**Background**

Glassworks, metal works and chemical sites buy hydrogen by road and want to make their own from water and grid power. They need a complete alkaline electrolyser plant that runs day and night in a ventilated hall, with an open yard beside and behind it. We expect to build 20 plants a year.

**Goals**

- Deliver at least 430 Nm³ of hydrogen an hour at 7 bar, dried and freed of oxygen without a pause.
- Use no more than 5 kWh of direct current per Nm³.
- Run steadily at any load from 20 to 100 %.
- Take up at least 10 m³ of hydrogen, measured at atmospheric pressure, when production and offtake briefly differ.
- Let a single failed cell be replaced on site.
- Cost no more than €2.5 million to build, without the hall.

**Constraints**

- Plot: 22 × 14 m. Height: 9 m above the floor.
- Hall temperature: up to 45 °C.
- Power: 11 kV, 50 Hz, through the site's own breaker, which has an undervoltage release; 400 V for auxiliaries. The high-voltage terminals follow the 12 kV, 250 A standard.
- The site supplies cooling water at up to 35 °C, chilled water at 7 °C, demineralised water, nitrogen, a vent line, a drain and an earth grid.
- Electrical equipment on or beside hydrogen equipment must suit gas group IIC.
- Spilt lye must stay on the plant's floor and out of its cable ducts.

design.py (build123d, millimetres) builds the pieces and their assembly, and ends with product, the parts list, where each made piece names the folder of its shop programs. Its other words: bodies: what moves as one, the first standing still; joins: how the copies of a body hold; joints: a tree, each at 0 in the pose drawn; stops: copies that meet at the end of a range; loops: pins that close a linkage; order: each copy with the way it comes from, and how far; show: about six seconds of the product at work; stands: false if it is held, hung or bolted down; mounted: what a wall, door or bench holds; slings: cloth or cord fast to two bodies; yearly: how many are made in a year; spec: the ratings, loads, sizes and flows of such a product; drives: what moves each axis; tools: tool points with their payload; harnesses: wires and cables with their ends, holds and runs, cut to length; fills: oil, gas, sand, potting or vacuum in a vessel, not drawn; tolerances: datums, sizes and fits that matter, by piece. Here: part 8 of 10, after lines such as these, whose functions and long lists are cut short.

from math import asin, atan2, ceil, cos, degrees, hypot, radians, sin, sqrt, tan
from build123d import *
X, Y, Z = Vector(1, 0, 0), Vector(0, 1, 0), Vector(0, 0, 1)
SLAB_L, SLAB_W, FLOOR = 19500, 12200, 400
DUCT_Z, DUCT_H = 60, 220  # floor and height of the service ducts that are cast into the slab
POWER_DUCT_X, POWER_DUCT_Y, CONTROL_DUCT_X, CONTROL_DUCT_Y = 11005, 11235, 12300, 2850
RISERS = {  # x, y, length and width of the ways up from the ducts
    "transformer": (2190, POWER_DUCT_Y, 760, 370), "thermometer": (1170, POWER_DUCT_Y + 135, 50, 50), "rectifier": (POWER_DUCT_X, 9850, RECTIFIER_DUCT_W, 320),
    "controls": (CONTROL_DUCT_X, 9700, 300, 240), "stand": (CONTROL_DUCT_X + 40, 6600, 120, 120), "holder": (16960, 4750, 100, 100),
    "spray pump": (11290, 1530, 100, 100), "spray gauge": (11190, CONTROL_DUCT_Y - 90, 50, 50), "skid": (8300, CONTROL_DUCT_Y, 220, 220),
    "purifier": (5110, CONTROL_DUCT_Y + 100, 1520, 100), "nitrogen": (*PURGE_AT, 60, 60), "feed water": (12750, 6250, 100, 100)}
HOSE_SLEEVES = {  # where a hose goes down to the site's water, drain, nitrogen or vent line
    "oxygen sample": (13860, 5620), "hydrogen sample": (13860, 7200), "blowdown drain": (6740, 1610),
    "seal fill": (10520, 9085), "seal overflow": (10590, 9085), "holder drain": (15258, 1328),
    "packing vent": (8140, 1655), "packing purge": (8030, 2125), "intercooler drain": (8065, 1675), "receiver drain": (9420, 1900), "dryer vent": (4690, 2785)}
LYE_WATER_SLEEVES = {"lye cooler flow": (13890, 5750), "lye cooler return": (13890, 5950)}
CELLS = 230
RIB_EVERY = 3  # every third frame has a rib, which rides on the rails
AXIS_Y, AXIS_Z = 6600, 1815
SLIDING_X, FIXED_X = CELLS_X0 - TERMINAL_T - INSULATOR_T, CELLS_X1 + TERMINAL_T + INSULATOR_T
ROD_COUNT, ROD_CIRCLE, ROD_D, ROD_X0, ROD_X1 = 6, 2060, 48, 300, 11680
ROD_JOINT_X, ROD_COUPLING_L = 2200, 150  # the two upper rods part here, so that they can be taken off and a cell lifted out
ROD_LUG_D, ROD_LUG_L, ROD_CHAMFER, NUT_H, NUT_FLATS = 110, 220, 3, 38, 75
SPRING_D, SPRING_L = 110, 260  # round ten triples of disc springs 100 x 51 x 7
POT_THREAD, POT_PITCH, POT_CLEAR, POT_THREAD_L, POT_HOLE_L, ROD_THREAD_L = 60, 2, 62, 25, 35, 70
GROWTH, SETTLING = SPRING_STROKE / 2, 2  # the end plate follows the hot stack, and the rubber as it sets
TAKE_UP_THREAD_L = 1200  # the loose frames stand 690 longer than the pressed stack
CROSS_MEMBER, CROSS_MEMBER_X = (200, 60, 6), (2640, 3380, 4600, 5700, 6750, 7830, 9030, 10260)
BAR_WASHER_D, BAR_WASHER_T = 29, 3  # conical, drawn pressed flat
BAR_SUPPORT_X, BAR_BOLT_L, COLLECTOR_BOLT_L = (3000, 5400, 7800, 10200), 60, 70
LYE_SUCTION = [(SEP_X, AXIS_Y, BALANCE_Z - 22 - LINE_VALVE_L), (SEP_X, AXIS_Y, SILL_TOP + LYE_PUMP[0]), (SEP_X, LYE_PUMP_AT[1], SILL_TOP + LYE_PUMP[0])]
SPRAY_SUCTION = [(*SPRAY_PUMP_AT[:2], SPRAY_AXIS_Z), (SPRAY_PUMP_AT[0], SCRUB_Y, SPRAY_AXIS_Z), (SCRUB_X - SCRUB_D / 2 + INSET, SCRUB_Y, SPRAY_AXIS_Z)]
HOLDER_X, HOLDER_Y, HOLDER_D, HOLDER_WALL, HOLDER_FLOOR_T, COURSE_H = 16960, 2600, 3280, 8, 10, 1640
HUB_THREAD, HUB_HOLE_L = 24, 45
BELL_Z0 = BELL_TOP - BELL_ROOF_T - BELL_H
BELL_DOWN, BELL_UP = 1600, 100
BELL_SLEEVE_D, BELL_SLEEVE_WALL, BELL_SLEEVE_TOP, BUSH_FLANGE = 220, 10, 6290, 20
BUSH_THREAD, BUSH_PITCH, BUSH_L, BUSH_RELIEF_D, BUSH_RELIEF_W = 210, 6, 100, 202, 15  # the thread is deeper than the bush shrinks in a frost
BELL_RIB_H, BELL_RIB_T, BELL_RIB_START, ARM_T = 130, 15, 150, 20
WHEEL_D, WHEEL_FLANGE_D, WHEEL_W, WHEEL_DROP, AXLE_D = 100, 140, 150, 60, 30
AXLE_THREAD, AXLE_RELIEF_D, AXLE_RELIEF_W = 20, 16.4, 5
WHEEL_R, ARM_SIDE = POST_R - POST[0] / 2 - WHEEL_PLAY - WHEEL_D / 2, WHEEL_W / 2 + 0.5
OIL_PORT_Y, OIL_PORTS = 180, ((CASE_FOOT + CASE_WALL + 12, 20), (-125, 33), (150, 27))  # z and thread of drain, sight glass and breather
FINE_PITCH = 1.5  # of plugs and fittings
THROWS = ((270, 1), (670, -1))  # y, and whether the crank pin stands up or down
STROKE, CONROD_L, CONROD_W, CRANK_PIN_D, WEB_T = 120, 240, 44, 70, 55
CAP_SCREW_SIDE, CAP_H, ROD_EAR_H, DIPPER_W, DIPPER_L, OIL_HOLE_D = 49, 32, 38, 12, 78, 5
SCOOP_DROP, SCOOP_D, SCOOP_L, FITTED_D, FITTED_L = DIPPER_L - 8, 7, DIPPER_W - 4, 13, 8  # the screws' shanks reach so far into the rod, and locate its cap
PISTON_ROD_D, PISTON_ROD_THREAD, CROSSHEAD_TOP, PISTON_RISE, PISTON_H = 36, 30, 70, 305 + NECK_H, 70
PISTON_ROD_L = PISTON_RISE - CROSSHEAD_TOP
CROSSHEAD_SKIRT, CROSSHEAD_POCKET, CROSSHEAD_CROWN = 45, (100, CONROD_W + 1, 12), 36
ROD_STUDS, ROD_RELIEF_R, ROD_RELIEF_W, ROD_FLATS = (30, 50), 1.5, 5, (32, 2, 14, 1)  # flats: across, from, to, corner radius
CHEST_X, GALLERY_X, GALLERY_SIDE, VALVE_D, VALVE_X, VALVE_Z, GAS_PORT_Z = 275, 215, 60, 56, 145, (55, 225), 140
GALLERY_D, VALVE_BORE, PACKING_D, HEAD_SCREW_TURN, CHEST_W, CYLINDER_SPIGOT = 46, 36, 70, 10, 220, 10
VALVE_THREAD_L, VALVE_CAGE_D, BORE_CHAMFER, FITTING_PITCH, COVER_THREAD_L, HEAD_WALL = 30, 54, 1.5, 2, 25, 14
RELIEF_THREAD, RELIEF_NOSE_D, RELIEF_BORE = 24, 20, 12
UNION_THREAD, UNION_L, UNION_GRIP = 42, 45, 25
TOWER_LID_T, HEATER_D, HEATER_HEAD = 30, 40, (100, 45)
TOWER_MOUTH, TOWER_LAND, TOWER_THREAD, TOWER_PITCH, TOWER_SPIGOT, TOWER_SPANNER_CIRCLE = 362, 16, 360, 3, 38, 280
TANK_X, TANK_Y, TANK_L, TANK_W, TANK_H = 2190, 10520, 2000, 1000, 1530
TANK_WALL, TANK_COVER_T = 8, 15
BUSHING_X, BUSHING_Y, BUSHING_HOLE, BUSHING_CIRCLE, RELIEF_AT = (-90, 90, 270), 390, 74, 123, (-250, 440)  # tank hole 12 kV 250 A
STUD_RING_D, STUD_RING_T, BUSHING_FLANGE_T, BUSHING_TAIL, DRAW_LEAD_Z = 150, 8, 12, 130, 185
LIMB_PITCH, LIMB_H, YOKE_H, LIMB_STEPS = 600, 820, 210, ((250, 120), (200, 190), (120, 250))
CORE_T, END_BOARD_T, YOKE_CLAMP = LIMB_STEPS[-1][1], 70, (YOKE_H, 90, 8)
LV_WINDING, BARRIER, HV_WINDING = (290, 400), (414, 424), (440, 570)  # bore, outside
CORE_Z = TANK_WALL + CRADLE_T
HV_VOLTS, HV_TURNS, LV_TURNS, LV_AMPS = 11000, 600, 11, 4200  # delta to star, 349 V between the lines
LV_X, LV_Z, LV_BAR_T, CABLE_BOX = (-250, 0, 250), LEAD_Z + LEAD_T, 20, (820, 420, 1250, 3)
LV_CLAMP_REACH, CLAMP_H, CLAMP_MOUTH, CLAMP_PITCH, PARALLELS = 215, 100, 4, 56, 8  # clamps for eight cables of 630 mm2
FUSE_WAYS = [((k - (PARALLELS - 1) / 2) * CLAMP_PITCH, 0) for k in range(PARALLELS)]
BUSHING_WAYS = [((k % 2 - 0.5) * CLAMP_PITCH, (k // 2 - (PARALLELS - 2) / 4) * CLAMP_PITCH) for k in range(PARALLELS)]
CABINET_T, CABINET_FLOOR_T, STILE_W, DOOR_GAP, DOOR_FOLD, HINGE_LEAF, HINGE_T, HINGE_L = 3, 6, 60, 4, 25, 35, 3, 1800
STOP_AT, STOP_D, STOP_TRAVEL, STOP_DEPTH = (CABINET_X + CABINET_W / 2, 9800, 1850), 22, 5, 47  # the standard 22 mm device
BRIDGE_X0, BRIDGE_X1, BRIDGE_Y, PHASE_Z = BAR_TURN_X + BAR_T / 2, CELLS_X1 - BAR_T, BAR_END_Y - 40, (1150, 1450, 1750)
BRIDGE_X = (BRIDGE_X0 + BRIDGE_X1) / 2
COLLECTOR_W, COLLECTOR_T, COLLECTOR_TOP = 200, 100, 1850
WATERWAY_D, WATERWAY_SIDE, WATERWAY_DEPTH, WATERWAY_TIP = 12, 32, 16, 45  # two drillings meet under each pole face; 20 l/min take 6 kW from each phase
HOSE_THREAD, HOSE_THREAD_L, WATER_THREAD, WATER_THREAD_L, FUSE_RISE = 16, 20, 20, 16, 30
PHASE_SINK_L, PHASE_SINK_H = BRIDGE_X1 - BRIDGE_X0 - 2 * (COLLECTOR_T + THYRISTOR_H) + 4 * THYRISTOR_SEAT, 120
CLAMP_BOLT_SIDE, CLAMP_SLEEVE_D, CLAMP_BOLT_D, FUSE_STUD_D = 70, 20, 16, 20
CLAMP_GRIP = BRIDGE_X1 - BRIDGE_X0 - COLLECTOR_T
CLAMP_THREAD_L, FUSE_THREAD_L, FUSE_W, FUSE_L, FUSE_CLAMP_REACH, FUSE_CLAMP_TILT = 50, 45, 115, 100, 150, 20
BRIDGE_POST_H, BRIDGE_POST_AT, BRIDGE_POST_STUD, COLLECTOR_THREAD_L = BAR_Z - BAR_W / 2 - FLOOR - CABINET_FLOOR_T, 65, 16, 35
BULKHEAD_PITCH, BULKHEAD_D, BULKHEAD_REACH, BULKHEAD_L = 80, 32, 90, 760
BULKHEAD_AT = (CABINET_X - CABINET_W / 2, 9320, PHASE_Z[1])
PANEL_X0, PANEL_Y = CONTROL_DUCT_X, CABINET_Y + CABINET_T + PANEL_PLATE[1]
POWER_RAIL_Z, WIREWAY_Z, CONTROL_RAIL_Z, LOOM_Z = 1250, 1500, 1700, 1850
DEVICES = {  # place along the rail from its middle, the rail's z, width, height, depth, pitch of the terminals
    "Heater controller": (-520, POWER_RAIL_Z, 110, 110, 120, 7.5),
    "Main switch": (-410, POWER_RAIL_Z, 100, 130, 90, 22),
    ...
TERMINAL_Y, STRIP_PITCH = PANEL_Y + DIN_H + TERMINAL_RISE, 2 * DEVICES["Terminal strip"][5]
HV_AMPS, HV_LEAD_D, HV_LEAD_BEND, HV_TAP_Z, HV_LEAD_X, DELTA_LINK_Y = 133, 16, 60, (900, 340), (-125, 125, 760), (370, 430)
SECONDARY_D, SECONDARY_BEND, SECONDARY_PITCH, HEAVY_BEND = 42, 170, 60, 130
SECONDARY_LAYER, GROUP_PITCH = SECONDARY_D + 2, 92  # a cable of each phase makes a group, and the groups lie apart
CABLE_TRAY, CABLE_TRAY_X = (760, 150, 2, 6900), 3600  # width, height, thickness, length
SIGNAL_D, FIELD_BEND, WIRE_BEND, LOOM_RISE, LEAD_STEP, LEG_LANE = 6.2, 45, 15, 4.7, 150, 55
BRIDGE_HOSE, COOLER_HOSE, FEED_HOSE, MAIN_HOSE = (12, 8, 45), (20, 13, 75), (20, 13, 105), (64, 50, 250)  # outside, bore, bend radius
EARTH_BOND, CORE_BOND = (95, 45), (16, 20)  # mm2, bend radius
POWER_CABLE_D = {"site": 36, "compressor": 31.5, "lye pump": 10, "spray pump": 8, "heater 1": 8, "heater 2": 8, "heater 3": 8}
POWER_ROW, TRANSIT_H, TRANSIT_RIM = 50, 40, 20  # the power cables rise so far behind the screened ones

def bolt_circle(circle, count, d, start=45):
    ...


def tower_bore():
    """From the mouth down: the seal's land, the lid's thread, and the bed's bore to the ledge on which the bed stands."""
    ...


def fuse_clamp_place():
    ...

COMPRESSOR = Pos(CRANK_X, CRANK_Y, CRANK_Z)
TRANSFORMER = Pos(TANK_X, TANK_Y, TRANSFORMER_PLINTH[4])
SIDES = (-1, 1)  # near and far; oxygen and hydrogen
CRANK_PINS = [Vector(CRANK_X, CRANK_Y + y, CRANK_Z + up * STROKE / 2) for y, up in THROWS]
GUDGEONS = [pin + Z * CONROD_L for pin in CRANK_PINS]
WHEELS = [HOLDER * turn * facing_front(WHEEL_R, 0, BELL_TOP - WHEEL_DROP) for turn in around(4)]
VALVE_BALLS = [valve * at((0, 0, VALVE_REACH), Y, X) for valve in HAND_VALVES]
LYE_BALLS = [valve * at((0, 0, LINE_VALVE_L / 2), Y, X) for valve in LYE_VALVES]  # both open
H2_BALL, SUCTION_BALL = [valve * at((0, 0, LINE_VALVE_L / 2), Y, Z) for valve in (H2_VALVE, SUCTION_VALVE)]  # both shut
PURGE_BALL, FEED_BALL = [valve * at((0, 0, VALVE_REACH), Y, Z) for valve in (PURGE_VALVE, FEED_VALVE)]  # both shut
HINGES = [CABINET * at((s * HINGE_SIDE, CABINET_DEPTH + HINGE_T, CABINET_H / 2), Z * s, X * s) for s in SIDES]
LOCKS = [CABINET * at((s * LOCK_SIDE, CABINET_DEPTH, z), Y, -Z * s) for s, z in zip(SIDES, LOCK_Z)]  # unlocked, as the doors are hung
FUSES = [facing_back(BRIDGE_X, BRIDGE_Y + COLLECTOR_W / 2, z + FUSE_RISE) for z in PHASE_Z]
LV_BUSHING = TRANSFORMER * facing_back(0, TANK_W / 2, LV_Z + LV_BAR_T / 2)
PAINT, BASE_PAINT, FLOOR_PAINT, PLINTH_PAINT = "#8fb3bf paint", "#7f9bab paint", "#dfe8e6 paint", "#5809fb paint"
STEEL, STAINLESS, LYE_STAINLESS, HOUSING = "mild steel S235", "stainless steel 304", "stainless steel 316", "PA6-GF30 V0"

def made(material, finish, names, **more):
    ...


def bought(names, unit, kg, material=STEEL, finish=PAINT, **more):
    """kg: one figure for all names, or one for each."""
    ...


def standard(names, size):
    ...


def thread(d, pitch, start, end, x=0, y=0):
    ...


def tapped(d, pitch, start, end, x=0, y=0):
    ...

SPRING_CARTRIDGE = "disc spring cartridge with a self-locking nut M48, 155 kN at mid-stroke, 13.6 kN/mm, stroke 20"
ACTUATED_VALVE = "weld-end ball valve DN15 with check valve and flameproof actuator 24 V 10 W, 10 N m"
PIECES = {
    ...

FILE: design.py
    **made("cast steel", PAINT, "Fixed end plate", threads=[tapped(d, 5, ROD_LUG_L, ROD_LUG_L - ROD_THREAD_L, x, y) for x, y, d in bolt_circle(ROD_CIRCLE, ROD_COUNT, ROD_D, 0)]),
    **made("rubber EPDM", "black rubber", "Ribbed cell frame, Cell frame, Ported insulator, Column gasket"),
    **made("cast epoxy", "black plastic", "Front insulator, Busbar casing"),
    **made("fabric", "#d8cfb4 plastic", "Diaphragm"),  # woven PPS
    **made("steel DC01", "nickel", "Bipolar plate, Electrode pair, End electrode"),  # the electrodes are activated with sprayed Raney nickel
    **made(STEEL, "nickel", "Anode terminal plate, Cathode terminal plate"),
    **made("alloy steel 42CrMo4", PAINT, "Tie rod", threads=[thread(ROD_D, 5, 0, TAKE_UP_THREAD_L), thread(ROD_D, 5, ROD_X1 - ROD_X0 - 220, ROD_X1 - ROD_X0)]),
    **made("alloy steel 42CrMo4", PAINT, "Front upper rod", threads=[thread(ROD_D, 5, 0, TAKE_UP_THREAD_L),
                                                                     thread(ROD_D, 5, ROD_JOINT_X - ROD_X0 - ROD_COUPLING_L, ROD_JOINT_X - ROD_X0)]),
    **made("alloy steel 42CrMo4", PAINT, "Rear upper rod", threads=[thread(ROD_D, 5, 0, ROD_COUPLING_L + 10),
                                                                    thread(ROD_D, 5, ROD_X1 - ROD_JOINT_X - 220, ROD_X1 - ROD_JOINT_X)]),
    **bought("Rod coupling", "hexagon coupling nut M48x150", 3.6, "steel C45", "zinc steel", threads=[tapped(ROD_D, 5, 0, ROD_COUPLING_L)]),
    **bought("Spring pot", SPRING_CARTRIDGE, 11, "steel C45", threads=[thread(POT_THREAD, POT_PITCH, SPRING_L, SPRING_L + POT_THREAD_L)]),
    **bought("Spring plunger", SPRING_CARTRIDGE, 7.5, "steel C45", threads=[tapped(ROD_D, 5, -NUT_H, ROD_THREAD_L - NUT_H)]),
    **made("copper ETP", "black paint", "Negative busbar, Positive busbar, Positive busbar bend"),
    **bought("Flexible link", "insulated copper braid strap 120x40, 5200 A", 28, "copper", "dark grey plastic"),
    **bought("Busbar trunking", "clip-on GRP busbar trunking 70x150 on four insulating feet, 1 kV, IP54, spliced to 7900", 30, "GRP", "dark grey plastic"),
    **bought("Capped bolt", "hexagon bolt M12x60 with a captive conical washer 29x3 and an insulating cap, 1 kV", 0.085, "bolt steel 23MnB4", "black plastic",
             threads=[thread(12, 1.75, 0, BAR_WASHER_T - BAR_BOLT_L)]),
    **standard("Rod nut", "ISO4032 M48"),
    **standard("Foot bolt", "ISO4017 M24x60"),
    **bought("Busbar bolt", "hexagon bolt M12x60 with a captive conical washer 29x3", 0.08, "bolt steel 23MnB4", "zinc steel", threads=[thread(12, 1.75, 0, BAR_WASHER_T - BAR_BOLT_L)]),

    **made(STEEL, PAINT, "Stand base, Stand leg, Stand cross beam, Stand side beam, Stand side tie, Stand cross tie, Long brace, Short brace"),
    **made(LYE_STAINLESS, PAINT, "Oxygen separator shell, Hydrogen separator shell, Separator bottom, Separator lug, Froth duct, Level pipe foot, Level pipe, Level link, "
           "Balance pipe, Lye suction pipe, Lye delivery pipe, Filter pipe, Lye return pipe"),
    **made(STAINLESS, PAINT, "Water supply pipe, Water downpipe, Water link pipe, Riser stay, Purge pipe, Sample pipe, Seal box back, Seal box front, Seal bracket, "
           "Oxygen column, Oxygen dip pipe, Oxygen line, Vent collar, Oxygen vent pipe"),
    **bought("Separator head", "torispherical head DIN 28011 1400x6 with centre hole", 97, LYE_STAINLESS),
    **bought("Expansion joint", "insulating PTFE expansion joint DN200 with weld ends", 26, LYE_STAINLESS),
    **bought("Level transmitter", "flameproof guided-wave level transmitter 24 V 4-20 mA, in a weld-on chamber cap 220", 15, LYE_STAINLESS),
    **bought("Level indicator", "magnetic level indicator 340", 1.2, LYE_STAINLESS),
    **bought("Oxygen cooler", "oxygen cooler 65 kW with demister and purge lance, outlet DN125", 190, LYE_STAINLESS),
    **bought("Hydrogen cooler", "hydrogen cooler 130 kW with demister and purge lance, outlet DN100", 210, LYE_STAINLESS),
    **bought("Gas analyser", "flameproof flow-through hydrogen-in-oxygen analyser with flow switch, 24 V 4-20 mA", 2.5, LYE_STAINLESS),
    **bought("Hydrogen purity analyser", "flameproof flow-through oxygen-in-hydrogen analyser with flow switch, 24 V 4-20 mA", 2.5, LYE_STAINLESS),
    **bought("Leak detector", "flameproof hydrogen detector 24 V 4-20 mA, on a weld-on foot", 1.8, LYE_STAINLESS),
    **bought("Lye flow sensor", "flameproof flow and temperature sensor 24 V 2 W, twice 4-20 mA, with weld socket", 0.5, LYE_STAINLESS),
    **bought("Purge valve body, Purge valve ball", f"{ACTUATED_VALVE}, two metered outlets, springs open", (3.8, 0.22), LYE_STAINLESS),
    **bought("Feed valve body, Feed valve ball", f"{ACTUATED_VALVE}, springs shut", (3.5, 0.22), LYE_STAINLESS),
    **bought("Lye pump casing, Lye pump rotor", "close-coupled lye pump DN80 with clamp unions, 40 m3/h, flameproof motor 400 V 5.5 kW 2900 rpm", (68, 20), LYE_STAINLESS),
    **bought("Lye filter", "basket filter DN80, 100 micron, with clamp unions and a dry-break drain", 60, LYE_STAINLESS),
    **bought("Lye valve body, Lye valve ball", "three-piece weld-end ball valve DN80 with a latching lever and stops", (11, 3.5), LYE_STAINLESS),
    **bought("Lye drain coupling", "dry-break tank coupling DN25 with a weld end", 0.9, LYE_STAINLESS),
    **bought("Lye cooler", "welded plate heat exchanger 400 kW", 240, LYE_STAINLESS),
    **bought("Vent reducer", "butt-weld reducer 480x380x5", 21, STAINLESS),
    **bought("Oxygen vent elbow", "butt-weld elbow 260x5 with tangent", 25, STAINLESS),
    **standard("Lye unit bolt, Cover bolt, Shield bolt, Intercooler bolt", "ISO4017 M12x30"),

    **made(STAINLESS, PAINT, "Scrubber floor, Scrubber shell, Scrubber roof, Scrubber roof rib, Scrubber column, Column ring, Column flange, Column lid, Column tray, "
           "Scrubber dip pipe, Spray suction pipe, Spray pipe, Vent branch, Vent saddle, Hydrogen vent pipe, Hydrogen line, Hydrogen downpipe, "
           "Scrubber outlet pipe, Holder line, Suction main, Suction loop, Suction end cap"),
    **bought("Column packing", "structured packing 530x800 on a weld-in support grid", 27, STAINLESS, "stainless steel"),
    **bought("Mist pad", "knitted mist pad 530x150 in a weld-in rim", 9, STAINLESS, "stainless steel"),
    **bought("Spray nozzle", "whirl spray nozzle DN50", 2.2, STAINLESS, "stainless steel"),
    **bought("Flanged nozzle", "long weld-neck flange DN50 PN6", 2, STAINLESS),
    **bought("Sealed overflow", "float-sealed overflow trap, weld end and flange DN50 PN6", 3, STAINLESS),
    **bought("Float valve", "weld-in float valve, flange DN50 PN6", 3.2, STAINLESS),
    **bought("Condensate trap", "float trap for gas lines, 16 bar, with weld stub and hose socket", 1.1, STAINLESS),
    **bought("Blowdown trap", "float trap for gas lines, 16 bar, with weld elbow and hose socket", 1.2, STAINLESS),
    **bought("Hand valve body, Hand valve ball", "weld-end ball valve DN25 with lever and stops", (1.2, 0.3), STAINLESS),
    **bought("Spray pump casing, Spray pump rotor", "close-coupled water pump DN50, 12 m3/h, flameproof motor 400 V 1.5 kW 2860 rpm", (24, 7), STAINLESS),
    **bought("Pressure transmitter", "flameproof pressure transmitter 24 V 4-20 mA with weld socket", 0.7, STAINLESS),
    **bought("Vent foot elbow", "butt-weld elbow DN200", 14, STAINLESS),
    **bought("Vent gooseneck", "butt-weld return bend DN200", 19, STAINLESS),
    **bought("Outlet reducer", "butt-weld reducer 200x114.3", 5, STAINLESS),
    **bought("Hydrogen valve body, Hydrogen valve ball", "weld-end ball valve DN80 with flameproof actuator 24 V 24 W, 60 N m, springs shut", (17, 3.5), STAINLESS),
    **bought("Suction valve body, Suction valve ball", "ball valve DN80 with a weld end, a flange set DN100 PN16 and lockable flameproof actuator 24 V 24 W, 60 N m, springs shut", (29, 3.5), STAINLESS),
    **standard("Lid bolt", "ISO4017 M16x50"),

    **made(STEEL, PAINT, "Holder floor half, Holder lower course, Holder upper course, Holder rim, Holder post, Holder rafter, Rafter hub, Centre guide, Guide foot, "
           "Guide collar, Holder riser, Bell shell, Bell roof, Bell rib"),
    **made(STEEL, PAINT, "Bell sleeve", threads=[tapped(BUSH_THREAD, BUSH_PITCH, z, z + way * (BUSH_L + BUSH_PITCH)) for z, way in ((0, 1), (BELL_SLEEVE_TOP - BELL_Z0, -1))]),
    **made(STEEL, PAINT, "Bell arm", threads=[tapped(AXLE_THREAD, 2.5, 0, ARM_T, WHEEL_R, -WHEEL_DROP)]),
    **made(STAINLESS, "stainless steel", "Wheel axle", threads=[thread(AXLE_THREAD, 2.5, -AXLE_RELIEF_W, -ARM_T)]),
    **made("UHMW-PE", "#8fb3bf plastic", "Guide wheel"),
    **made("UHMW-PE", "#8fb3bf plastic", "Bell bush", threads=[thread(BUSH_THREAD, BUSH_PITCH, BUSH_RELIEF_W, BUSH_L)]),
    **bought("Level tap", "weld socket DN25 with plug", 0.5),
    **bought("Height transmitter", "flameproof radar height transmitter 24 V 4-20 mA, stud M24", 4, "aluminium A380", threads=[thread(HUB_THREAD, 3, 0, -30)]),

    **made(STEEL, BASE_PAINT, "Skid side, Skid bearer, Skid channel, Skid deck"),
    **made("cast iron", PAINT, "Crankcase, Inspection cover, Bearing shield, Flywheel, Flywheel housing"),
    **made("cast iron GJL-300", PAINT, "First stage cylinder, Second stage cylinder, First stage head, Second stage head"),
    **made("ductile iron GJS-600", "steel", "Crankshaft"),
    **made("steel C45", "steel", "Connecting rod, Big end cap"),
    **made("ductile iron", "steel", "Crosshead", threads=[tapped(PISTON_ROD_THREAD, FITTING_PITCH, CROSSHEAD_TOP, CROSSHEAD_CROWN)]),
    **made("case-hardening steel 16MnCr5", "steel", "Crosshead pin"),
    **made("stainless steel 420", "steel", "Piston rod", threads=[thread(PISTON_ROD_THREAD, FITTING_PITCH, -ROD_RELIEF_W, -ROD_STUDS[0]),
                                                                  thread(PISTON_ROD_THREAD, FITTING_PITCH, PISTON_ROD_L + ROD_RELIEF_W, PISTON_ROD_L + ROD_STUDS[1])]),
    **made("aluminium 6061-T6", "aluminium", "First stage piston", threads=[tapped(PISTON_ROD_THREAD, FITTING_PITCH, 0, 55)]),
    **made(STAINLESS, "stainless steel", "Second stage piston", threads=[tapped(PISTON_ROD_THREAD, FITTING_PITCH, 0, 55)]),  # as heavy as the first, which it balances
    **made(STAINLESS, PAINT, "Interstage pipe, Delivery pipe, Relief pipe, Jacket water pipe, Receiver shell, Blowdown floor, Blowdown shell, Blowdown lid, Suction stub"),
    **made(STEEL, PAINT, "Receiver rail, Tall saddle, Short saddle, Purifier frame"),
    **bought("Main bearing outer ring, Main bearing inner ring", "spherical roller bearing 22216 C3", (0.9, 1.2), "bearing steel 100Cr6", "steel"),
    **bought("Floating bearing outer ring, Floating bearing inner ring", "cylindrical roller bearing NJ 2216 C3", (1.5, 0.5), "bearing steel 100Cr6", "steel"),
    **bought("Shaft key", "parallel key DIN 6885 A 18x11x220", 0.33, "steel C45", "steel"),
    **bought("Shaft seal", "rotary shaft seal 70 x 90 x 10, type A, nbr", 0.035, "rubber NBR", "black rubber"),
    **bought("Oil drain plug", "screw plug DIN910 M20x1.5", 0.07, finish="zinc steel", threads=[thread(OIL_PORTS[0][1], FINE_PITCH, 0, -14)]),
    **bought("Oil sight glass", "oil sight glass M33x1.5", 0.09, "brass CW617N", "brass", threads=[thread(OIL_PORTS[1][1], FINE_PITCH, 0, -14)]),
    **bought("Crankcase breather", "filler breather M27x1.5 with flame arrester", 0.6, STAINLESS, threads=[thread(OIL_PORTS[2][1], FINE_PITCH, 0, -16)]),
    **bought("First stage ring", "scarf-cut carbon PTFE piston ring 240x12x6", 0.11, "PTFE", "dark grey plastic"),
    **bought("Second stage ring", "scarf-cut carbon PTFE piston ring 140x12x6", 0.06, "PTFE", "dark grey plastic"),
    **standard("First stage seal", "ORING 233x4"),
    **standard("Second stage seal", "ORING 133x4"),
    **standard("Stub seal", "ORING 81x4"),
    **standard("Stub bolt", "ISO4017 M12x25"),
    **bought("Pipe union", "cutting-ring stud coupling 33.7, M42x2", 0.45, STAINLESS, threads=[thread(UNION_THREAD, FITTING_PITCH, 0, -20)]),
    **bought("Stage relief valve", "cartridge relief valve M24x1.5, 3.5 bar", 0.3, STAINLESS, threads=[thread(RELIEF_THREAD, FINE_PITCH, 0, -HEAD_WALL)]),
    **bought("Shaft coupling", "flexible shaft coupling 1920 N m, bores 65", 14, "cast iron", "steel"),
    **bought("Rod packing", "PTFE piston rod packing 36 with lantern and gas-tight oil wiper, M70x2", 6, STAINLESS, "steel", threads=[thread(PACKING_D, FITTING_PITCH, 0, 30)]),
    **bought("Plate valve", "compressor plate valve cartridge M56x2 with two FKM O-rings, 60x3 and 49x3", 1.6, STAINLESS, threads=[thread(VALVE_D, FITTING_PITCH, 0, -VALVE_THREAD_L)]),
    **bought("Compressor motor case, Compressor motor shaft", "water-cooled flameproof motor 400 V 55 kW 985 rpm", (250, 100), "cast iron"),
    **bought("Intercooler", "two-circuit inter- and aftercooler 35 + 25 kW with demister and float trap, 16 bar", 55, STAINLESS),
    **bought("Receiver outlet head", "torispherical head DIN 28011 750x6 with centre hole", 29, STAINLESS),
    **bought("Receiver blind head", "torispherical head DIN 28011 750x6", 29, STAINLESS),
    **bought("Safety valve", "spring safety valve DN15, 10 bar, with weld socket", 2, STAINLESS),
    **bought("Spill valve", "modulating compressor unloading valve DN25 PN16 with delivery check valve, flameproof proportional solenoid 24 V 20 W, springs open", 8, STAINLESS),
    **bought("Cap screw", "fitted socket screw M12x65, shank 13, 10.9", 0.08, "bolt steel 23MnB4", "steel", threads=[thread(12, 1.75, -CAP_H - FITTED_L, -65)]),
    **bought("Big end shell", "steel-backed lead-bronze half shell 70x74x44 with two tangs", 0.075, finish="steel"),
    **bought("Small end bush", "bronze bush 40x44x44 with oil hole", 0.095, "bronze C932", "bronze"),
    **standard("Head screw", "ISO4762 M12x300"),
    **standard("Compressor bolt", "ISO4017 M16x35"),

    **made(STAINLESS, PAINT, "Tower sump, Transfer pipe, Purifier feed pipe, Product pipe"),
    **made(STAINLESS, PAINT, "End dryer shell, Middle dryer shell, Deoxidiser shell", threads=[tapped(TOWER_THREAD, TOWER_PITCH, *[z for _, z in tower_bore()[3:5]])]),
    **made(STAINLESS, PAINT, "Tower lid", threads=[thread(TOWER_THREAD, TOWER_PITCH, -TOWER_LAND - 1.5 * TOWER_PITCH, -TOWER_SPIGOT),
                                                   tapped(HEATER_D, FINE_PITCH, TOWER_LID_T, 0)]),
    **bought("Tower seal", "O-ring 355x4, FFKM", 0.03, "rubber FFKM", "black rubber"),
    **bought("Sieve bed", "molecular sieve cartridge 355x390 with a closed heater well", 25, "ceramic Al2O3", "#cdbf9f plastic"),
    **bought("Catalyst bed", "palladium catalyst cartridge 355x390 with a closed heater well", 27, "ceramic Al2O3", "dark grey plastic"),
    **bought("Tower heater", "flameproof screw-in heater 400 V 3 kW with thermostat and thermal fuse, M40", 4, STAINLESS, threads=[thread(HEATER_D, FINE_PITCH, 0, -TOWER_LID_T)]),
    **bought("Dryer manifold", "twin-tower changeover manifold DN40 with check valves, purge orifice and three exhaust valves, flameproof solenoids 24 V 20 W", 48, STAINLESS),
    **bought("Water separator", "aftercooler with water separator DN40, 16 bar", 45, STAINLESS),

    **made(STEEL, PAINT, "Tank trough, Tank near end, Tank far end, Tank cover, Conservator shell, Conservator end, Conservator vented end, Conservator bracket, Oil pipe, "
           "Cable box, Yoke clamp, Cabinet floor, Cabinet body, Cabinet partition, Cabinet roof, Cabinet door"),
    **made("grain-oriented electrical steel", "steel", "Core, Top yoke"),
    **made("laminated pressboard", "#b08d57 plastic", "End board, Core cradle"),
    **made("copper winding", "copper", "LV winding, HV winding"),
    **made("insulation winding", "#b08d57 plastic", "Barrier tube"),
    **made("copper ETP", "copper", "Middle lead, Outer lead, Star bar"),
    **bought("Radiator", "transformer radiator, two panels 780x1210 with weld stubs", 90),
    **bought("Twin radiator", "transformer radiator, two panels 780x1210 on headers", 100),
    **bought("HV bushing", "draw-lead transformer bushing 12 kV 250 A", 4, "porcelain"),
    **bought("LV bushing", "three-pole monobloc transformer bushing 1 kV 4500 A with gasket, weld-on frame and clamps for eight cables", 95, STAINLESS, "#7a2e1c plastic"),
    **bought("Oil drain valve", "weld-in oil drain device DIN 42551 A22", 0.9),
    **bought("Air breather", "silica gel breather 1 kg with weld stub", 2.4),
    **bought("Oil relief valve", "transformer pressure relief valve M48", 2.5, "brass CW617N", threads=[thread(48, 3, 0, -TANK_COVER_T)]),
    **bought("Marshalling box", "terminal box IP55 360x640x150 with oil thermometer", 16),
    **bought("Cable box hatch", "bolted inspection hatch 720x760, IP55, with gasket and weld-on frame", 20),
    **bought("Cable tray", "aluminium cable tray 760x150 with split cleats, spliced to 6900", 95, "aluminium 5052", "aluminium"),
    **bought("Hinge frame leaf, Hinge door leaf", "weld-on continuous hinge 70x3x1800", 1.5),
    **bought("Stud ring", "weld-on bushing flange with four studs M10 on 123", 0.9,
             threads=[thread(d, 1.5, STUD_RING_T + 25, STUD_RING_T + 5, x, y) for x, y, d in bolt_circle(BUSHING_CIRCLE, 4, 10)]),
    **standard("Bushing nut", "ISO4032 M10"),

    **made("aluminium 6101-T6", "nickel", "Positive collector, Negative collector, Phase sink"),
    **bought("Thyristor", "disc thyristor 73 pole, 2800 V 2800 A", 1.471, "copper and ceramic", "white"),
    **bought("Clamp bolt", "insulated press-pack clamp bolt M16, sprung to 22 kN", 1.1, "bolt steel 23MnB4", "#7a2e1c plastic",
             threads=[thread(CLAMP_BOLT_D, 2, 5 - CLAMP_GRIP, -35 - CLAMP_GRIP)]),
    **bought("Phase fuse", "semiconductor fuse 690 V 4500 A, 200 kA, stud M20, with a clamp for eight cables", 22, "ceramic steatite", "white", threads=[thread(FUSE_STUD_D, 2.5, 0, -30)]),
    **bought("Collector bolt", "hexagon bolt M12x70 with a captive conical washer 29x3", 0.09, "bolt steel 23MnB4", "zinc steel",
             threads=[thread(12, 1.75, 0, BAR_WASHER_T - COLLECTOR_BOLT_L)]),
    **bought("Bridge post", "post insulator 350 high, stud M16", 2.4, "cast epoxy", "#7a2e1c plastic", threads=[thread(BRIDGE_POST_STUD, 2, BRIDGE_POST_H, BRIDGE_POST_H + 25)]),
    **bought("Current sensor", "clip-on Hall current sensor 6 kA, 24 V 4-20 mA", 2.6, HOUSING, "dark grey plastic"),
    **bought("Water bulkhead", "weld-on bulkhead water manifold, three circuits DN10, each with flow switch and thermostat, 24 V", 14, STAINLESS, "stainless steel"),
    **bought("Lock barrel, Lock cam", "weld-in quarter-turn lock with detents, square 8, cam 55", (0.07, 0.07), finish="zinc steel"),
    **bought("Stop button body, Stop button head", "snap-in emergency stop button 22 mm, twist release, 2 NC", (0.04, 0.02), HOUSING, "#c0281e plastic"),
    **bought("Door switch", "inductive safety switch 24 V, on a weld-on bracket", 0.3, finish="zinc steel"),
    **bought("Cable transit", "gas-tight multi-cable transit 300x240 with split EPDM blocks, wedge and weld-on frame", 8, finish="zinc steel"),
    **bought("Grommet", "rubber grommet 50 in 60", 0.012, "rubber EPDM", "black rubber"),

    **made(STEEL, PAINT, "Mounting plate"),
    **made("FR4", "green plastic", "Firing board"),
    **bought("DIN rail", "top-hat rail 35x7.5, 1160 long", 0.4, finish="zinc steel"),
    **bought("Wiring duct", "self-adhesive slotted wiring duct 60x100 with lid", 0.8, "PVC", "grey plastic"),
    **bought("Board carrier", "DIN rail clip-on carrier for a board 200x100", 0.14, HOUSING, "grey plastic"),
    **{name: entry for names, unit, kg in (
        ("Heater controller", "three-channel heater switch 400 V 3 x 3 kW with fuses, 24 V inputs", 1.3),
        ("Main switch", "lockable moulded-case breaker 400 V 160 A, 36 kA", 1),
        ("Distribution block", "fuse distribution block 160 A with four fused taps, gG 20, 25, 10 and 4 A, earth to the rail", 1.8),
        ("Soft starter", "soft starter 400 V 55 kW with overload relay and safe stop, 24 V inputs", 2.6),
        ("Lye pump starter", "compact motor starter 400 V 5.5 kW with breaker, 24 V coil", 1.4),
        ("Spray pump starter", "compact motor starter 400 V 1.5 kW with breaker, 24 V coil", 1.4),
        ("Terminal strip", "strip of 40 terminals 1.5 mm2 and 12 terminals 2.5 mm2 with fuses and end clamps", 0.5),
        ("Controller", "PLC 24 V 12 W with 14 outputs, 12 analogue inputs and 2 analogue outputs", 1),
        ("Safety relay", "safety relay 24 V for four guards, four outputs", 0.3),
        ("Power supply", "power supply 400 V to 24 V 10 A", 1.1),
    ) for name, entry in bought(names, f"DIN rail clip-on {unit}", kg, HOUSING, "light grey plastic").items()},
}


# ---------------------------------------------------------------- Joins

def copies(name, last, first=1):
    return [f"{name}-{k}" for k in range(first, last + 1)]


def listed(names):
    """Copies and groups from a list, or from names with commas; a piece's name without a number is its first copy."""
    return [name if name[0] == "@" or name[-1].isdigit() else f"{name}-1" for name in names.split(", ")] if isinstance(names, str) else names


def joined(bases, others, kind="weld"):
    """Each of the others to each of the bases."""
    return [[other, base, kind] for base in listed(bases) for other in listed(others)]


def paired(bases, others, kind="weld"):
    return [[other, base, kind] for base, other in zip(listed(bases), listed(others))]


def chained(names, kind="weld"):
    """Each to the one before it."""
    return paired(names, listed(names)[1:], kind)


FRAMES = [f"Cell frame-{k - k // RIB_EVERY}" if k % RIB_EVERY else f"Ribbed cell frame-{k // RIB_EVERY + 1}" for k in range(CELLS)]
BAYS = listed("Floor bay, Middle floor bay, Holder bay, Yard bay, Rectifier bay, Transformer bay")
SEPARATORS = listed("Oxygen separator shell, Hydrogen separator shell")
TOWERS = listed("End dryer shell, Middle dryer shell, Deoxidiser shell")
BEDS = listed("Sieve bed-1, Sieve bed-2, Catalyst bed")
STAGES = {1: "First stage", 2: "Second stage"}
SKID_BEARERS = listed("Skid bearer-1, Skid channel, Skid bearer-2")
TANK_ENDS = listed("Tank near end, Tank far end")
LEADS = listed("Outer lead-1, Middle lead, Outer lead-2")

JOINS = [
    # Cement joints and grout
    *chained(BAYS, "glue"),
    *joined("Floor bay-1", "Front stack plinth, Purifier plinth", "glue"),
    *joined("Middle floor bay", "Pier wall, Rear stack plinth, Compressor plinth, Pump plinth, Scrubber plinth", "glue"),
    *joined("Holder bay", "Holder plinth", "glue"),
    *joined("Transformer bay", "Transformer plinth", "glue"),
    *joined("Rectifier bay", "Back wall", "glue"),
    *joined("Holder plinth", copies("Holder post", 4), "glue"),

    # Stack
    *joined(copies("Sill", 2) + copies("Cell rail", 2), copies("Cross member", len(CROSS_MEMBER_X))),
    *paired(copies("Cell rail", 2), copies("Rail cap", 2)),
    *paired(copies("Cell rail", 2), copies("Rail liner", 2), "glue"),
    *joined("Sill-1", "Slide pad-1, Lifting lug-1, Lifting lug-2"),
    *joined("Sill-2", "Slide pad-2, Lifting lug-3, Lifting lug-4"),
    *joined(copies("Rail liner", 2), FRAMES[::RIB_EVERY], "rests"),
    *paired(copies("Diaphragm", CELLS), FRAMES, "overmould"),
    *paired(FRAMES[1:], copies("Bipolar plate", CELLS - 1), "press"),
    *paired(copies("Bipolar plate", CELLS - 1), copies("Electrode pair", CELLS - 1)),
    *joined("Sliding end plate", "Front insulator", "glue"),
    *joined("Front insulator", "Anode terminal plate", "overmould"),
    *chained("Fixed end plate, Ported insulator, Cathode terminal plate", "glue"),
    *paired("Anode terminal plate, Cathode terminal plate", copies("End electrode", 2)),
    *chained("Flexible link, Positive busbar, Positive busbar bend"),
    *joined("Positive busbar, Positive busbar bend", "Busbar trunking", "clamp"),
    *joined("Positive busbar bend, Negative busbar", "Busbar casing", "overmould"),
    *joined("Back wall", "Busbar casing", "glue"),

    # Electrolyte module
    *joined("Stand base", copies("Stand leg", 4) + copies("Long brace", 4) + copies("Short brace", 2)),
    *paired(copies("Stand leg", 4) + copies("Stand leg", 4, 3), copies("Long brace", 4) + copies("Short brace", 2)),
    *joined(copies("Stand cross beam", 2), copies("Stand side beam", 4)),
    *[join for k, shell in enumerate(SEPARATORS, 1) for join in (
        *joined(copies("Stand leg", 2 * k, 2 * k - 1), f"Stand cross beam-{k}, Stand cross tie-{k}"),
        *joined(f"Stand leg-{k}, Stand leg-{k + 2}", f"Stand side tie-{k}"),
        *joined(shell, listed(f"Separator head-{k}, Separator bottom-{k}") + copies("Separator lug", 4 * k, 4 * k - 3)),
        *joined(f"Stand side beam-{2 * k}", copies("Separator lug", 4 * k - 2, 4 * k - 3)),
        *joined(f"Stand side beam-{2 * k - 1}", copies("Separator lug", 4 * k, 4 * k - 1)),
        *chained(f"Fixed end plate, Froth duct-{k}, Expansion joint-{k}, {shell}"),
        *chained(f"Stand cross beam-1, Level pipe foot-{k}, Level pipe-{k}, Level transmitter-{k}"),
        *joined(f"Level pipe-{k}", f"Level indicator-{k}"),
        *joined(f"{shell}, Level pipe-{k}", copies("Level link", 2 * k, 2 * k - 1)))],
    *chained("Separator bottom-1, Balance pipe, Separator bottom-2"),
    *chained("Balance pipe, Lye valve body-1, Lye suction pipe, Lye pump casing, Lye delivery pipe, Lye filter, Filter pipe, Lye cooler, Lye valve body-2, Lye return pipe, Fixed end plate"),
    *chained("Water supply pipe, Hydrogen cooler, Water link pipe, Oxygen cooler, Water downpipe"),
    *chained("Water supply pipe, Riser stay, Water downpipe"),
    *paired("Lye suction pipe, Lye delivery pipe, Lye return pipe", "Feed valve body, Lye flow sensor, Lye drain coupling"),
    *chained("Separator head-2, Hydrogen cooler, Purge pipe, Purge valve body"),
    *joined("Hydrogen cooler", "Hydrogen purity analyser, Leak detector"),
    *chained("Separator head-1, Oxygen cooler, Sample pipe, Gas analyser"),

    # Oxygen vent
    *chained("Seal box front, Seal box back, Oxygen column, Vent reducer, Vent collar, Oxygen vent pipe, Oxygen vent elbow"),
    *joined("Seal box back", "Seal bracket"),
    *chained("Oxygen cooler, Oxygen line, Oxygen dip pipe, Oxygen column"),

    # Scrubber and hydrogen lines
    *joined("Scrubber plinth", "Scrubber floor", "rests"),
    *chained("Scrubber floor, Scrubber shell, Scrubber roof, Scrubber column, Column tray, Scrubber dip pipe"),
    *joined("Scrubber shell", "Sealed overflow, Hand valve body-1, Spray suction pipe"),
    *joined("Scrubber roof", copies("Scrubber roof rib", 4) + listed("Float valve, Vent saddle")),
    *joined("Scrubber column", "Column ring-1, Column ring-2, Column flange, Column packing, Mist pad, Spray pipe, Vent branch, Hydrogen downpipe"),
    *chained("Spray suction pipe, Spray pump casing, Spray pipe, Spray nozzle"),
    *joined("Spray pipe", "Pressure transmitter-1"),
    *chained("Vent saddle, Vent branch, Vent foot elbow, Hydrogen vent pipe, Vent gooseneck"),
    *chained("Hydrogen cooler, Hydrogen line, Hydrogen downpipe"),
    *chained("Column lid, Outlet reducer, Scrubber outlet pipe, Hydrogen valve body, Suction main, Holder line, Holder riser"),
    *chained("Suction main, Suction valve body, Suction loop, Suction end cap"),
    *paired("Holder line, Receiver shell", copies("Condensate trap", 2)),

    # Gas holder
    *joined(copies("Holder floor half", 2), "Holder lower course, Centre guide, Guide foot"),
    *chained("Holder floor half-1, Holder floor half-2, Holder riser"),
    *joined("Holder lower course", "Holder upper course, Holder line, Level tap-1, Level tap-2"),
    *joined("Holder upper course", copies("Holder rim", 2) + ["Flanged nozzle-1"]),
    *paired(2 * copies("Holder post", 4), sorted(2 * copies("Holder rim", 2)) + copies("Holder rafter", 4)),
    *joined("Rafter hub", copies("Holder rafter", 4)),
    *joined("Centre guide", "Guide collar, Rafter hub"),
    *joined("Bell roof", listed("Bell shell, Bell sleeve, Hand valve body-2") + copies("Bell rib", 4) + copies("Bell arm", 4)),

    # Compressor
    *joined(copies("Skid side", 2), SKID_BEARERS),
    *joined("Skid deck", copies("Skid side", 2) + SKID_BEARERS + listed("Receiver rail, Tall saddle, Blowdown floor")),
    *joined("Crankshaft", "Flywheel, Shaft coupling, Floating bearing inner ring, Main bearing inner ring", "press"),
    *joined("Shaft coupling", "Compressor motor shaft", "press"),
    *paired("Crankcase, Bearing shield", "Floating bearing outer ring, Main bearing outer ring", "press"),
    *paired(copies("Crosshead", 2), copies("Crosshead pin", 2), "press"),
    *paired(copies("Connecting rod", 2), copies("Small end bush", 2), "press"),
    *joined("Bearing shield", "Shaft seal", "press"),
    *joined("Suction loop", "Suction stub"),
    *joined("Blowdown shell", "Blowdown floor, Blowdown lid, Blowdown trap"),
    *paired(copies("Pipe union", 3), "Interstage pipe-1, Interstage pipe-2, Delivery pipe", "crimp"),
    *joined("Intercooler", "Interstage pipe-1, Interstage pipe-2, Delivery pipe"),
    *chained("Spill valve, Receiver shell"),
    *chained("Compressor motor case, Jacket water pipe"),
    *joined("Receiver shell", "Receiver outlet head, Receiver blind head, Tall saddle, Short saddle, Safety valve, Pressure transmitter-2"),
    *joined("Receiver rail", "Short saddle"),
    *chained("Safety valve, Relief pipe, Suction main"),

    # Purifier
    *joined("Purifier frame", copies("Tower sump", 3)),
    *paired(TOWERS, copies("Tower sump", 3)),
    *paired(TOWERS, BEDS, "rests"),
    *joined(TOWERS[:2] + ["Transfer pipe-1", "Product pipe-1"], "Dryer manifold"),
    *joined(TOWERS[1:] + ["Transfer pipe-1"], "Water separator"),
    *chained("Receiver outlet head, Purifier feed pipe, Deoxidiser shell"),

    # Transformer; its core and windings are bonded with varnish
    *joined("Transformer plinth", "Tank trough", "rests"),
    *joined("Tank trough", copies("Radiator", 4) + listed("Tank cover, Cable box, LV bushing, Oil drain valve")),
    *joined(TANK_ENDS, listed("Tank trough, Tank cover") + copies("Yoke clamp", 2)),
    *paired(TANK_ENDS, copies("Twin radiator", 2)),
    *chained("Marshalling box, Tank near end, Oil pipe, Conservator shell"),
    *chained("Conservator end, Conservator shell, Conservator vented end, Air breather"),
    *joined("Conservator shell, Tank cover", copies("Conservator bracket", 2)),
    *joined("Tank cover", copies("Stud ring", 3)),
    *joined("Cable box", "Cable box hatch"),
    *joined("Transformer bay, Rectifier bay", "Cable tray, Trench cover", "rests"),
    *joined("Rectifier bay", "Corner cover", "rests"),
    *paired(2 * LEADS, copies("LV winding", 3) + 3 * ["LV bushing-1"], "solder"),  # silver-brazed by torch
    *joined("Star bar", copies("LV winding", 3), "solder"),
    *joined("Core", "End board-1, Top yoke", "glue"),
    *joined("Core, Tank trough", "Core cradle", "glue"),
    *joined(copies("End board", 2), copies("LV winding", 3) + copies("Barrier tube", 3) + copies("HV winding", 3), "glue"),

    # Cabinet
    *joined("Cabinet floor, Cabinet roof", "Cabinet body, Cabinet partition"),
    *joined("Cabinet floor", "Cable transit"),
    *joined("Cabinet body", copies("Hinge frame leaf", 2)),
    *paired(copies("Cabinet door", 2), copies("Hinge door leaf", 2)),
    *paired(copies("Cabinet door", 2), copies("Lock barrel", 2)),
    *joined("Cabinet body", "Stop button body", "snap"),
    *joined("Cabinet body", "Water bulkhead, Mounting plate"),
    *joined("Cabinet partition", "Door switch"),
    *joined("Negative busbar", "Current sensor", "clamp"),
    *joined("Mounting plate", copies("DIN rail", 2)),
    *joined("Mounting plate", "Wiring duct", "glue"),
    *[[f"{name}-1", f"DIN rail-{1 if z == POWER_RAIL_Z else 2}", "snap"] for name, (_, z, *_) in DEVICES.items()],
    *chained("DIN rail-2, Board carrier, Firing board", "snap"),
]


# ---------------------------------------------------------------- What moves

def hinge(name, on, origin, axis, **more):
    return {"name": name, "type": "hinge", "on": on, "moves": name, "at": list(origin), "axis": list(axis), **more}


def slide(name, origin, axis, travel, **more):
    return {"name": name, "type": "slide", "on": "plant", "moves": name, "at": list(origin), "axis": list(axis), "range": travel, **more}


VALVES = ("scrubber drain", "bell vent")
LYE_STOPS = ("lye suction valve", "lye return valve")
DRIVEN_VALVES = {"purge valve": PURGE_BALL, "feed valve": FEED_BALL, "hydrogen valve": H2_BALL, "suction valve": SUCTION_BALL}
CABINET_BAYS = {1: "rectifier", 2: "control"}
BODIES = {
    "plant": BAYS,
    "bell": listed("Bell shell, Bell roof, Bell sleeve, Hand valve body-2") + copies("Bell bush", 2) + copies("Bell rib", 4) + copies("Bell arm", 4) + copies("Wheel axle", 4),
    **{f"guide wheel {k}": [f"Guide wheel-{k}"] for k in range(1, 5)},
    "sliding plate": listed("Sliding end plate, Front insulator, Anode terminal plate, End electrode-1") + copies("Capped bolt", 4) + copies("Spring pot", ROD_COUNT),
    "crank": listed("Crankshaft, Shaft key, Flywheel, Shaft coupling, Compressor motor shaft, Floating bearing inner ring, Main bearing inner ring"),
    **{f"connecting rod {k}": [f"Connecting rod-{k}", f"Big end cap-{k}", f"Small end bush-{k}", *copies("Big end shell", 2 * k, 2 * k - 1), *copies("Cap screw", 2 * k, 2 * k - 1)]
       for k in STAGES},
    **{f"piston {k}": listed(f"Crosshead-{k}, Crosshead pin-{k}, Piston rod-{k}, {stage} piston, {stage} ring") for k, stage in STAGES.items()},
    "lye pump": ["Lye pump rotor-1"],
    "spray pump": ["Spray pump rotor-1"],
    **{name: [f"Hand valve ball-{k}"] for k, name in enumerate(VALVES, 1)},
    **{name: [f"Lye valve ball-{k}"] for k, name in enumerate(LYE_STOPS, 1)},
    **{name: [f"{name.capitalize()} ball-1"] for name in DRIVEN_VALVES},
    **{f"{bay} door": listed(f"Cabinet door-{k}, Hinge door leaf-{k}, Lock barrel-{k}") for k, bay in CABINET_BAYS.items()},
    **{f"{bay} lock": [f"Lock cam-{k}"] for k, bay in CABINET_BAYS.items()},
    "stop button": ["Stop button head-1"],
}
JOINTS = [
    slide("bell", (HOLDER_X, HOLDER_Y, BELL_SLEEVE_TOP), Z, [-BELL_DOWN, BELL_UP], holds_by="load"),  # drawn afloat; empty, it sinks to its stop
    *[hinge(f"guide wheel {k}", "bell", wheel.position, wheel.z_axis.direction) for k, wheel in enumerate(WHEELS, 1)],
    slide("sliding plate", (SLIDING_X, AXIS_Y, AXIS_Z), X, [-GROWTH, SETTLING], holds_by="load"),
    hinge("crank", "plant", COMPRESSOR.position, Y),
    *[hinge(f"connecting rod {k}", "crank", pin, Y) for k, pin in enumerate(CRANK_PINS, 1)],
    *[slide(f"piston {k}", pin, Z, sorted([0, -up * STROKE])) for k, pin, (_, up) in zip(STAGES, GUDGEONS, THROWS)],
    hinge("lye pump", "plant", LYE_SUCTION[-1], Y),
    hinge("spray pump", "plant", SPRAY_SUCTION[0], Y),
    *[hinge(name, on, ball.position, -ball.z_axis.direction, range=[0, 90], holds_by=[f"Hand valve ball-{k}", f"Hand valve body-{k}"])
      for k, (name, on, ball) in enumerate(zip(VALVES, ("plant", "bell"), VALVE_BALLS), 1)],
    *[hinge(name, "plant", ball.position, ball.z_axis.direction, range=[0, 90], holds_by=[f"Lye valve ball-{k}", f"Lye valve body-{k}"])
      for k, (name, ball) in enumerate(zip(LYE_STOPS, LYE_BALLS), 1)],
    *[hinge(name, "plant", ball.position, ball.z_axis.direction, range=[0, 90]) for name, ball in DRIVEN_VALVES.items()],
    *[hinge(f"{bay} door", "plant", leaf.position, -leaf.z_axis.direction, range=[0, 180], holds_by="hand") for bay, leaf in zip(CABINET_BAYS.values(), HINGES)],
    *[hinge(f"{bay} lock", f"{bay} door", lock.position, Y, range=[0, 90], holds_by=[f"Lock cam-{k}", f"Lock barrel-{k}"]) for (k, bay), lock in zip(CABINET_BAYS.items(), LOCKS)],
    slide("stop button", STOP_AT, -X, [0, STOP_TRAVEL], holds_by=["Stop button head-1", "Stop button body-1"]),
]

# ---------------------------------------------------------------- Cables and hoses
# 11 kV, 133 A: the site's lockable breaker > HV bushings > delta windings.
# 349 V, 4200 A: LV bushing > eight cables a phase > fuses > bridge > busbars > stack, 414 V and 5150 A direct.
# 400 V, 128 A: site > main switch > distribution block > soft starter > compressor, 100 A; fused taps > starters > lye pump, 11 A, and spray pump, 3.3 A;
#     fused tap > heater controller > three tower heaters, 7.5 A each; fused tap > power supply.
# 24 V, 7.5 A: power supply > terminal strip > controller, safety relay, firing board and sensors;
#     controller > hydrogen valve and suction valve, 1 A each, the dryers' three exhaust valves, one at a time, and spill valve, 0.9 A each, purge valve and feed valve, 0.4 A each.
# The controller reads, each on a screened cable of its own, the bell's height, both lye levels, the lye's flow and temperature, both pressures, the purity of both gases,
#     the leak detector, the current, the bridge's water and the oil's temperature. A falling level opens the feed valve, and pure gas the hydrogen valve, which shuts once the bell has risen by 1400;
#     the spill valve opens as far as the bell sinks, or the receiver nears its pressure.
# The stop buttons, the door switch, the main switch, and the controller on poor purity, wrong level, lost flow of lye or water, heat or a leak, drop the safety relay.
#     It lets the 11 kV breaker fall out, so that transformer, bridge and stack are dead, and takes the supply from the gates and from every output of the controller:
#     the hydrogen, suction and feed valves then spring shut, and the purge and spill valves open.
# Earth: each frame and tank, the cabinet and the negative pole have a bond to the site's grid. The doors carry nothing electric, and are earthed by their welded hinges.

PLUG_REACH = {"ferrule": 5, "screw": 2, "M12 4": 40}
CORES = {"L1": "brown", "L2": "black", "L3": "grey", "PE": "green-yellow"}
SIGNAL_LIE = SIGNAL_D / 2 + 0.5
GAS_LINING = "braided PTFE"


def end(copy, by, point, out, **more):
    return {"on": listed(copy)[0], "by": by, "at": list(point), "out": list(out), **more}


def field_plug(copy, point, out):
    return end(copy, "M12 4", point, out, keyed="the device's tag number on a sleeve")


def screwed_tail(copy, mouth, out, thread_l):
    """The hose's tail reaches to the foot of a tapped port."""
    return end(copy, "fitting", Vector(mouth) - out * (thread_l + 5), out)


def site_end(x, y):
    """The site's line takes over under the slab."""
    return {"by": "open", "at": [x, y, 0], "out": list(Z)}


def stuck(copy, point, along=Z):
    """A self-adhesive cable holder."""
    return {"by": "tape", "on": listed(copy)[0], "at": list(point), "along": list(along)}


def through_transit(x, y):
    return {"by": "Cable transit-1", "at": [x, y, FLOOR + CABINET_FLOOR_T + TRANSIT_H / 2], "along": list(Z)}


def breakout(point, along):
    return {"at": list(point), "along": list(along)}


def in_duct(copy):
    return {"dressed": True, "in": listed(copy)[0]}


def terminals(device, side, shift=0, by="ferrule", pitch=None):
    """A row of terminals on the top (1) or the underside (-1) of a device."""
    along, z, _, height, _, own_pitch = DEVICES[device]
    return end(device, by, (PANEL_X0 + along + shift, TERMINAL_Y, z + side * height / 2), Z * side, row=list(X), pitch=pitch or own_pitch)


def rounded(route, radius):
    """Points along a route whose corners are bent on a radius."""
    points = route[:1]

    def straight_to(goal):
        start, count = points[-1], ceil(((goal - points[-1]).length - 3) / LEAD_STEP)
        points.extend(start + (goal - start) * (k + 1) / count for k in range(count))

    for before, corner, after in zip(route, route[1:], route[2:]):
        into, onward = (corner - before).normalized(), (after - corner).normalized()
        turn = radians(into.get_angle(onward))
        if turn > 0.01:
            start, inward, count = corner - into * radius * tan(turn / 2), into.cross(onward).cross(into).normalized(), ceil(turn / radians(25))
            straight_to(start)
            points += [start + (into * sin(a) + inward * (1 - cos(a))) * radius for a in (turn * (k + 1) / count for k in range(count))]
    straight_to(route[-1])
    return [*points[:-1], route[-1]]


def run(stations, route, radius, **more):
    """A route has the names of ends and holds, and the corners between them."""
    def start(name):
        station = stations[name]
        return Vector(station["at"]) + Vector(station.get("out", Z)) * PLUG_REACH.get(station.get("by"), 0)

    via, way = [route[0]], []
    for step in route[1:]:
        if isinstance(step, str):
            points = rounded([start(via[-1]), *way, start(step)], radius)
            via, way = [*via, ceil(sum((b - a).length for a, b in zip(points, points[1:]))) + 1, *map(list, points[1:-1]), step], []
        else:
            way.append(Vector(step))
    return {"via": via, **more}


def line(name, wire, radius, first, *way, **lay):
    """One cable or hose from an end, past corners and holds, to an end."""
    ends = {"a": first, "b": way[-1]}
    holds = {f"t{k}": step for k, step in enumerate(way[:-1]) if isinstance(step, dict)}
    route = ["a", *[f"t{k}" if isinstance(step, dict) else step for k, step in enumerate(way[:-1])], "b"]
    return {"name": name, "ends": ends, "holds": holds, "runs": [run(ends | holds, route, radius, **lay)], "cables": [{**wire, "from": "a", "to": "b"}]}


def cable(kind, d, cores, amps):
    """cores: the colour of each net, from pin 1 onward."""
    return {"kind": kind, "d": d, "cores": [[net, str(pin), str(pin), colour, 0 if net == "PE" else amps] for pin, (net, colour) in enumerate(cores.items(), 1)]}


def motor_cable(name, mm2, amps):
    return cable(f"4x{mm2} cable", POWER_CABLE_D[name], {net if net == "PE" else f"{name} {net}": colour for net, colour in CORES.items()}, amps)


def loop_cable(signal):
    return cable("2x0.75 screened cable", SIGNAL_D, {"+24V": "brown", signal: "white"}, 0.02)


def valve_cable(signal, amps):
    return cable("2x0.75 screened cable", SIGNAL_D, {signal: "brown", "GND": "white"}, amps)


def winding_leads():
    """From the start of each high-voltage winding to its bushing, and to the finish of the next winding; the core is earthed at one point."""
    def place(*point):
        return TRANSFORMER.position + Vector(point)

    lead, radius, (top, bottom) = {"kind": "paper-wrapped 12 kV lead", "d": HV_LEAD_D, "amps": HV_AMPS}, HV_WINDING[1] / 2, HV_TAP_Z
    for k, (phase, cross, bushing) in enumerate(zip("UVW", HV_LEAD_X, BUSHING_X)):
        x, following, front = (k - 1) * LIMB_PITCH, ((k + 1) % 3 - 1) * LIMB_PITCH, -DELTA_LINK_Y[k // 2]
        yield line(f"Primary {phase}", lead, HV_LEAD_BEND, end(f"HV winding-{k + 1}", "lead", place(x, radius, top), Y),
                   place(x, BUSHING_Y, top), place(cross, BUSHING_Y, top), place(cross, BUSHING_Y, LV_Z + 100), place(bushing, BUSHING_Y, LV_Z + 230),
                   end(f"HV bushing-{k + 1}", "screw", place(bushing, BUSHING_Y, TANK_H + STUD_RING_T + DRAW_LEAD_Z), -Z))
        yield line(f"Delta link {phase}", lead, HV_LEAD_BEND, end(f"HV winding-{k + 1}", "lead", place(x, -radius, top), -Y), place(x, front, top),
                   place(following, front, bottom), end(f"HV winding-{(k + 1) % 3 + 1}", "lead", place(following, -radius, bottom), -Y))
    yoke, clamp = [place(0, y, CORE_Z + 2 * YOKE_H + LIMB_H) for y in (0, -(CORE_T + YOKE_CLAMP[1]) / 2)]
    yield earth_bond("core", CORE_BOND, end("Top yoke", "solder", yoke, Z), yoke + Z * 40, clamp + Z * 40, end("Yoke clamp-2", "weld", clamp, Z))


def secondary_cables():
    """525 A each. They go down the riser in a row for each phase, and spread out in the duct to eight groups of three."""
    def clamped(copy, clamp, way):
        return end(copy, "screw", (clamp * Pos(way[0], CLAMP_H / 2 - CLAMP_MOUTH, way[1])).position, clamp.y_axis.direction)

    single_core = {"kind": "XLPE single-core power cable, size 630", "d": SECONDARY_D, "amps": LV_AMPS / PARALLELS}
    for k, (phase, pole, fuse) in enumerate(zip("UVW", LV_X, FUSES)):
        z, riser_y = DUCT_Z + CABLE_TRAY[2] + (k + 0.5) * SECONDARY_LAYER, RISERS["rectifier"][1] + k * SECONDARY_PITCH
        for number, (first, last) in enumerate(zip(BUSHING_WAYS, FUSE_WAYS)):
            a, b = clamped("LV bushing", LV_BUSHING * Pos(pole, 0, LV_CLAMP_REACH), first), clamped(f"Phase fuse-{k + 1}", fuse * fuse_clamp_place(), last)
            (x0, y0, _), (x, mouth_y, mouth_z) = a["at"], b["at"]
            row, y = [POWER_DUCT_Y + (number - (PARALLELS - 1) / 2) * pitch for pitch in (SECONDARY_LAYER, GROUP_PITCH)]
            yield line(f"Secondary {phase}{number + 1}", single_core, SECONDARY_BEND, a, (x0, y0, 1400), (x0, row, 750), (x0, row, z), (CABLE_TRAY_X - 850, row, z),
                       (CABLE_TRAY_X - 50, y, z), (x, y, z), (x, riser_y, z), (x, riser_y, mouth_z - (riser_y - mouth_y) / tan(radians(FUSE_CLAMP_TILT))),
                       b | {"after": "@bridge"}, **in_duct("Cable tray"))


def hose(name, size, *way, lining="EPDM"):
    """The tails, screwed in or welded on, come with the hose"""
    d, bore_d, radius = size
    return line(name, {"kind": f"{lining} hose {d}x{bore_d}", "d": d}, radius, *way)


def site_hose(name, size, first, *way, **words):
    """From a port, level to above its sleeve unless it points down, and down to the site."""
    x, y = (HOSE_SLEEVES | LYE_WATER_SLEEVES)[name]
    corner = [] if way or first["out"][2] else [(x, y, first["at"][2])]
    return hose(name.capitalize(), size, first, *way, *corner, site_end(x, y), **words)


def bridge_hoses():
    """Each phase has a circuit of its own. The water enters each of its four waterways above, and leaves it below."""
    inner, outer, back = PHASE_SINK_L / 2 - WATERWAY_DEPTH, (BRIDGE_X1 - BRIDGE_X0) / 2 - COLLECTOR_T + WATERWAY_DEPTH, BRIDGE_Y - COLLECTOR_W / 2

    def behind(port, y):
        return port["at"][0], y, port["at"][2]

    for k, (phase, z) in enumerate(zip("UVW", PHASE_Z), 1):
        first, *between, last = [end(copy, "fitting", (BRIDGE_X + dx, back + 1.5 * WATER_THREAD_L, z - s * WATERWAY_SIDE), -Y) for copy, dx in
                                 (("Positive collector", -outer), (f"Phase sink-{k}", -inner), (f"Phase sink-{k}", inner), ("Negative collector", outer)) for s in SIDES]
        flow, drain = [end("Water bulkhead", "fitting", (BULKHEAD_AT[0] + BULKHEAD_REACH, BULKHEAD_AT[1], z - s * WATERWAY_SIDE), X, after="@bridge") for s in SIDES]
        for number, (a, b) in enumerate(zip(between[::2], between[1::2]), 1):
            yield hose(f"Bridge hose {phase}{number}", BRIDGE_HOSE, a, behind(a, back - 70), behind(b, back - 70), b)
        yield hose(f"Bridge flow {phase}", BRIDGE_HOSE, flow, behind(first, BULKHEAD_AT[1]), first)
        yield hose(f"Bridge return {phase}", BRIDGE_HOSE, last, behind(last, BULKHEAD_AT[1]), drain)
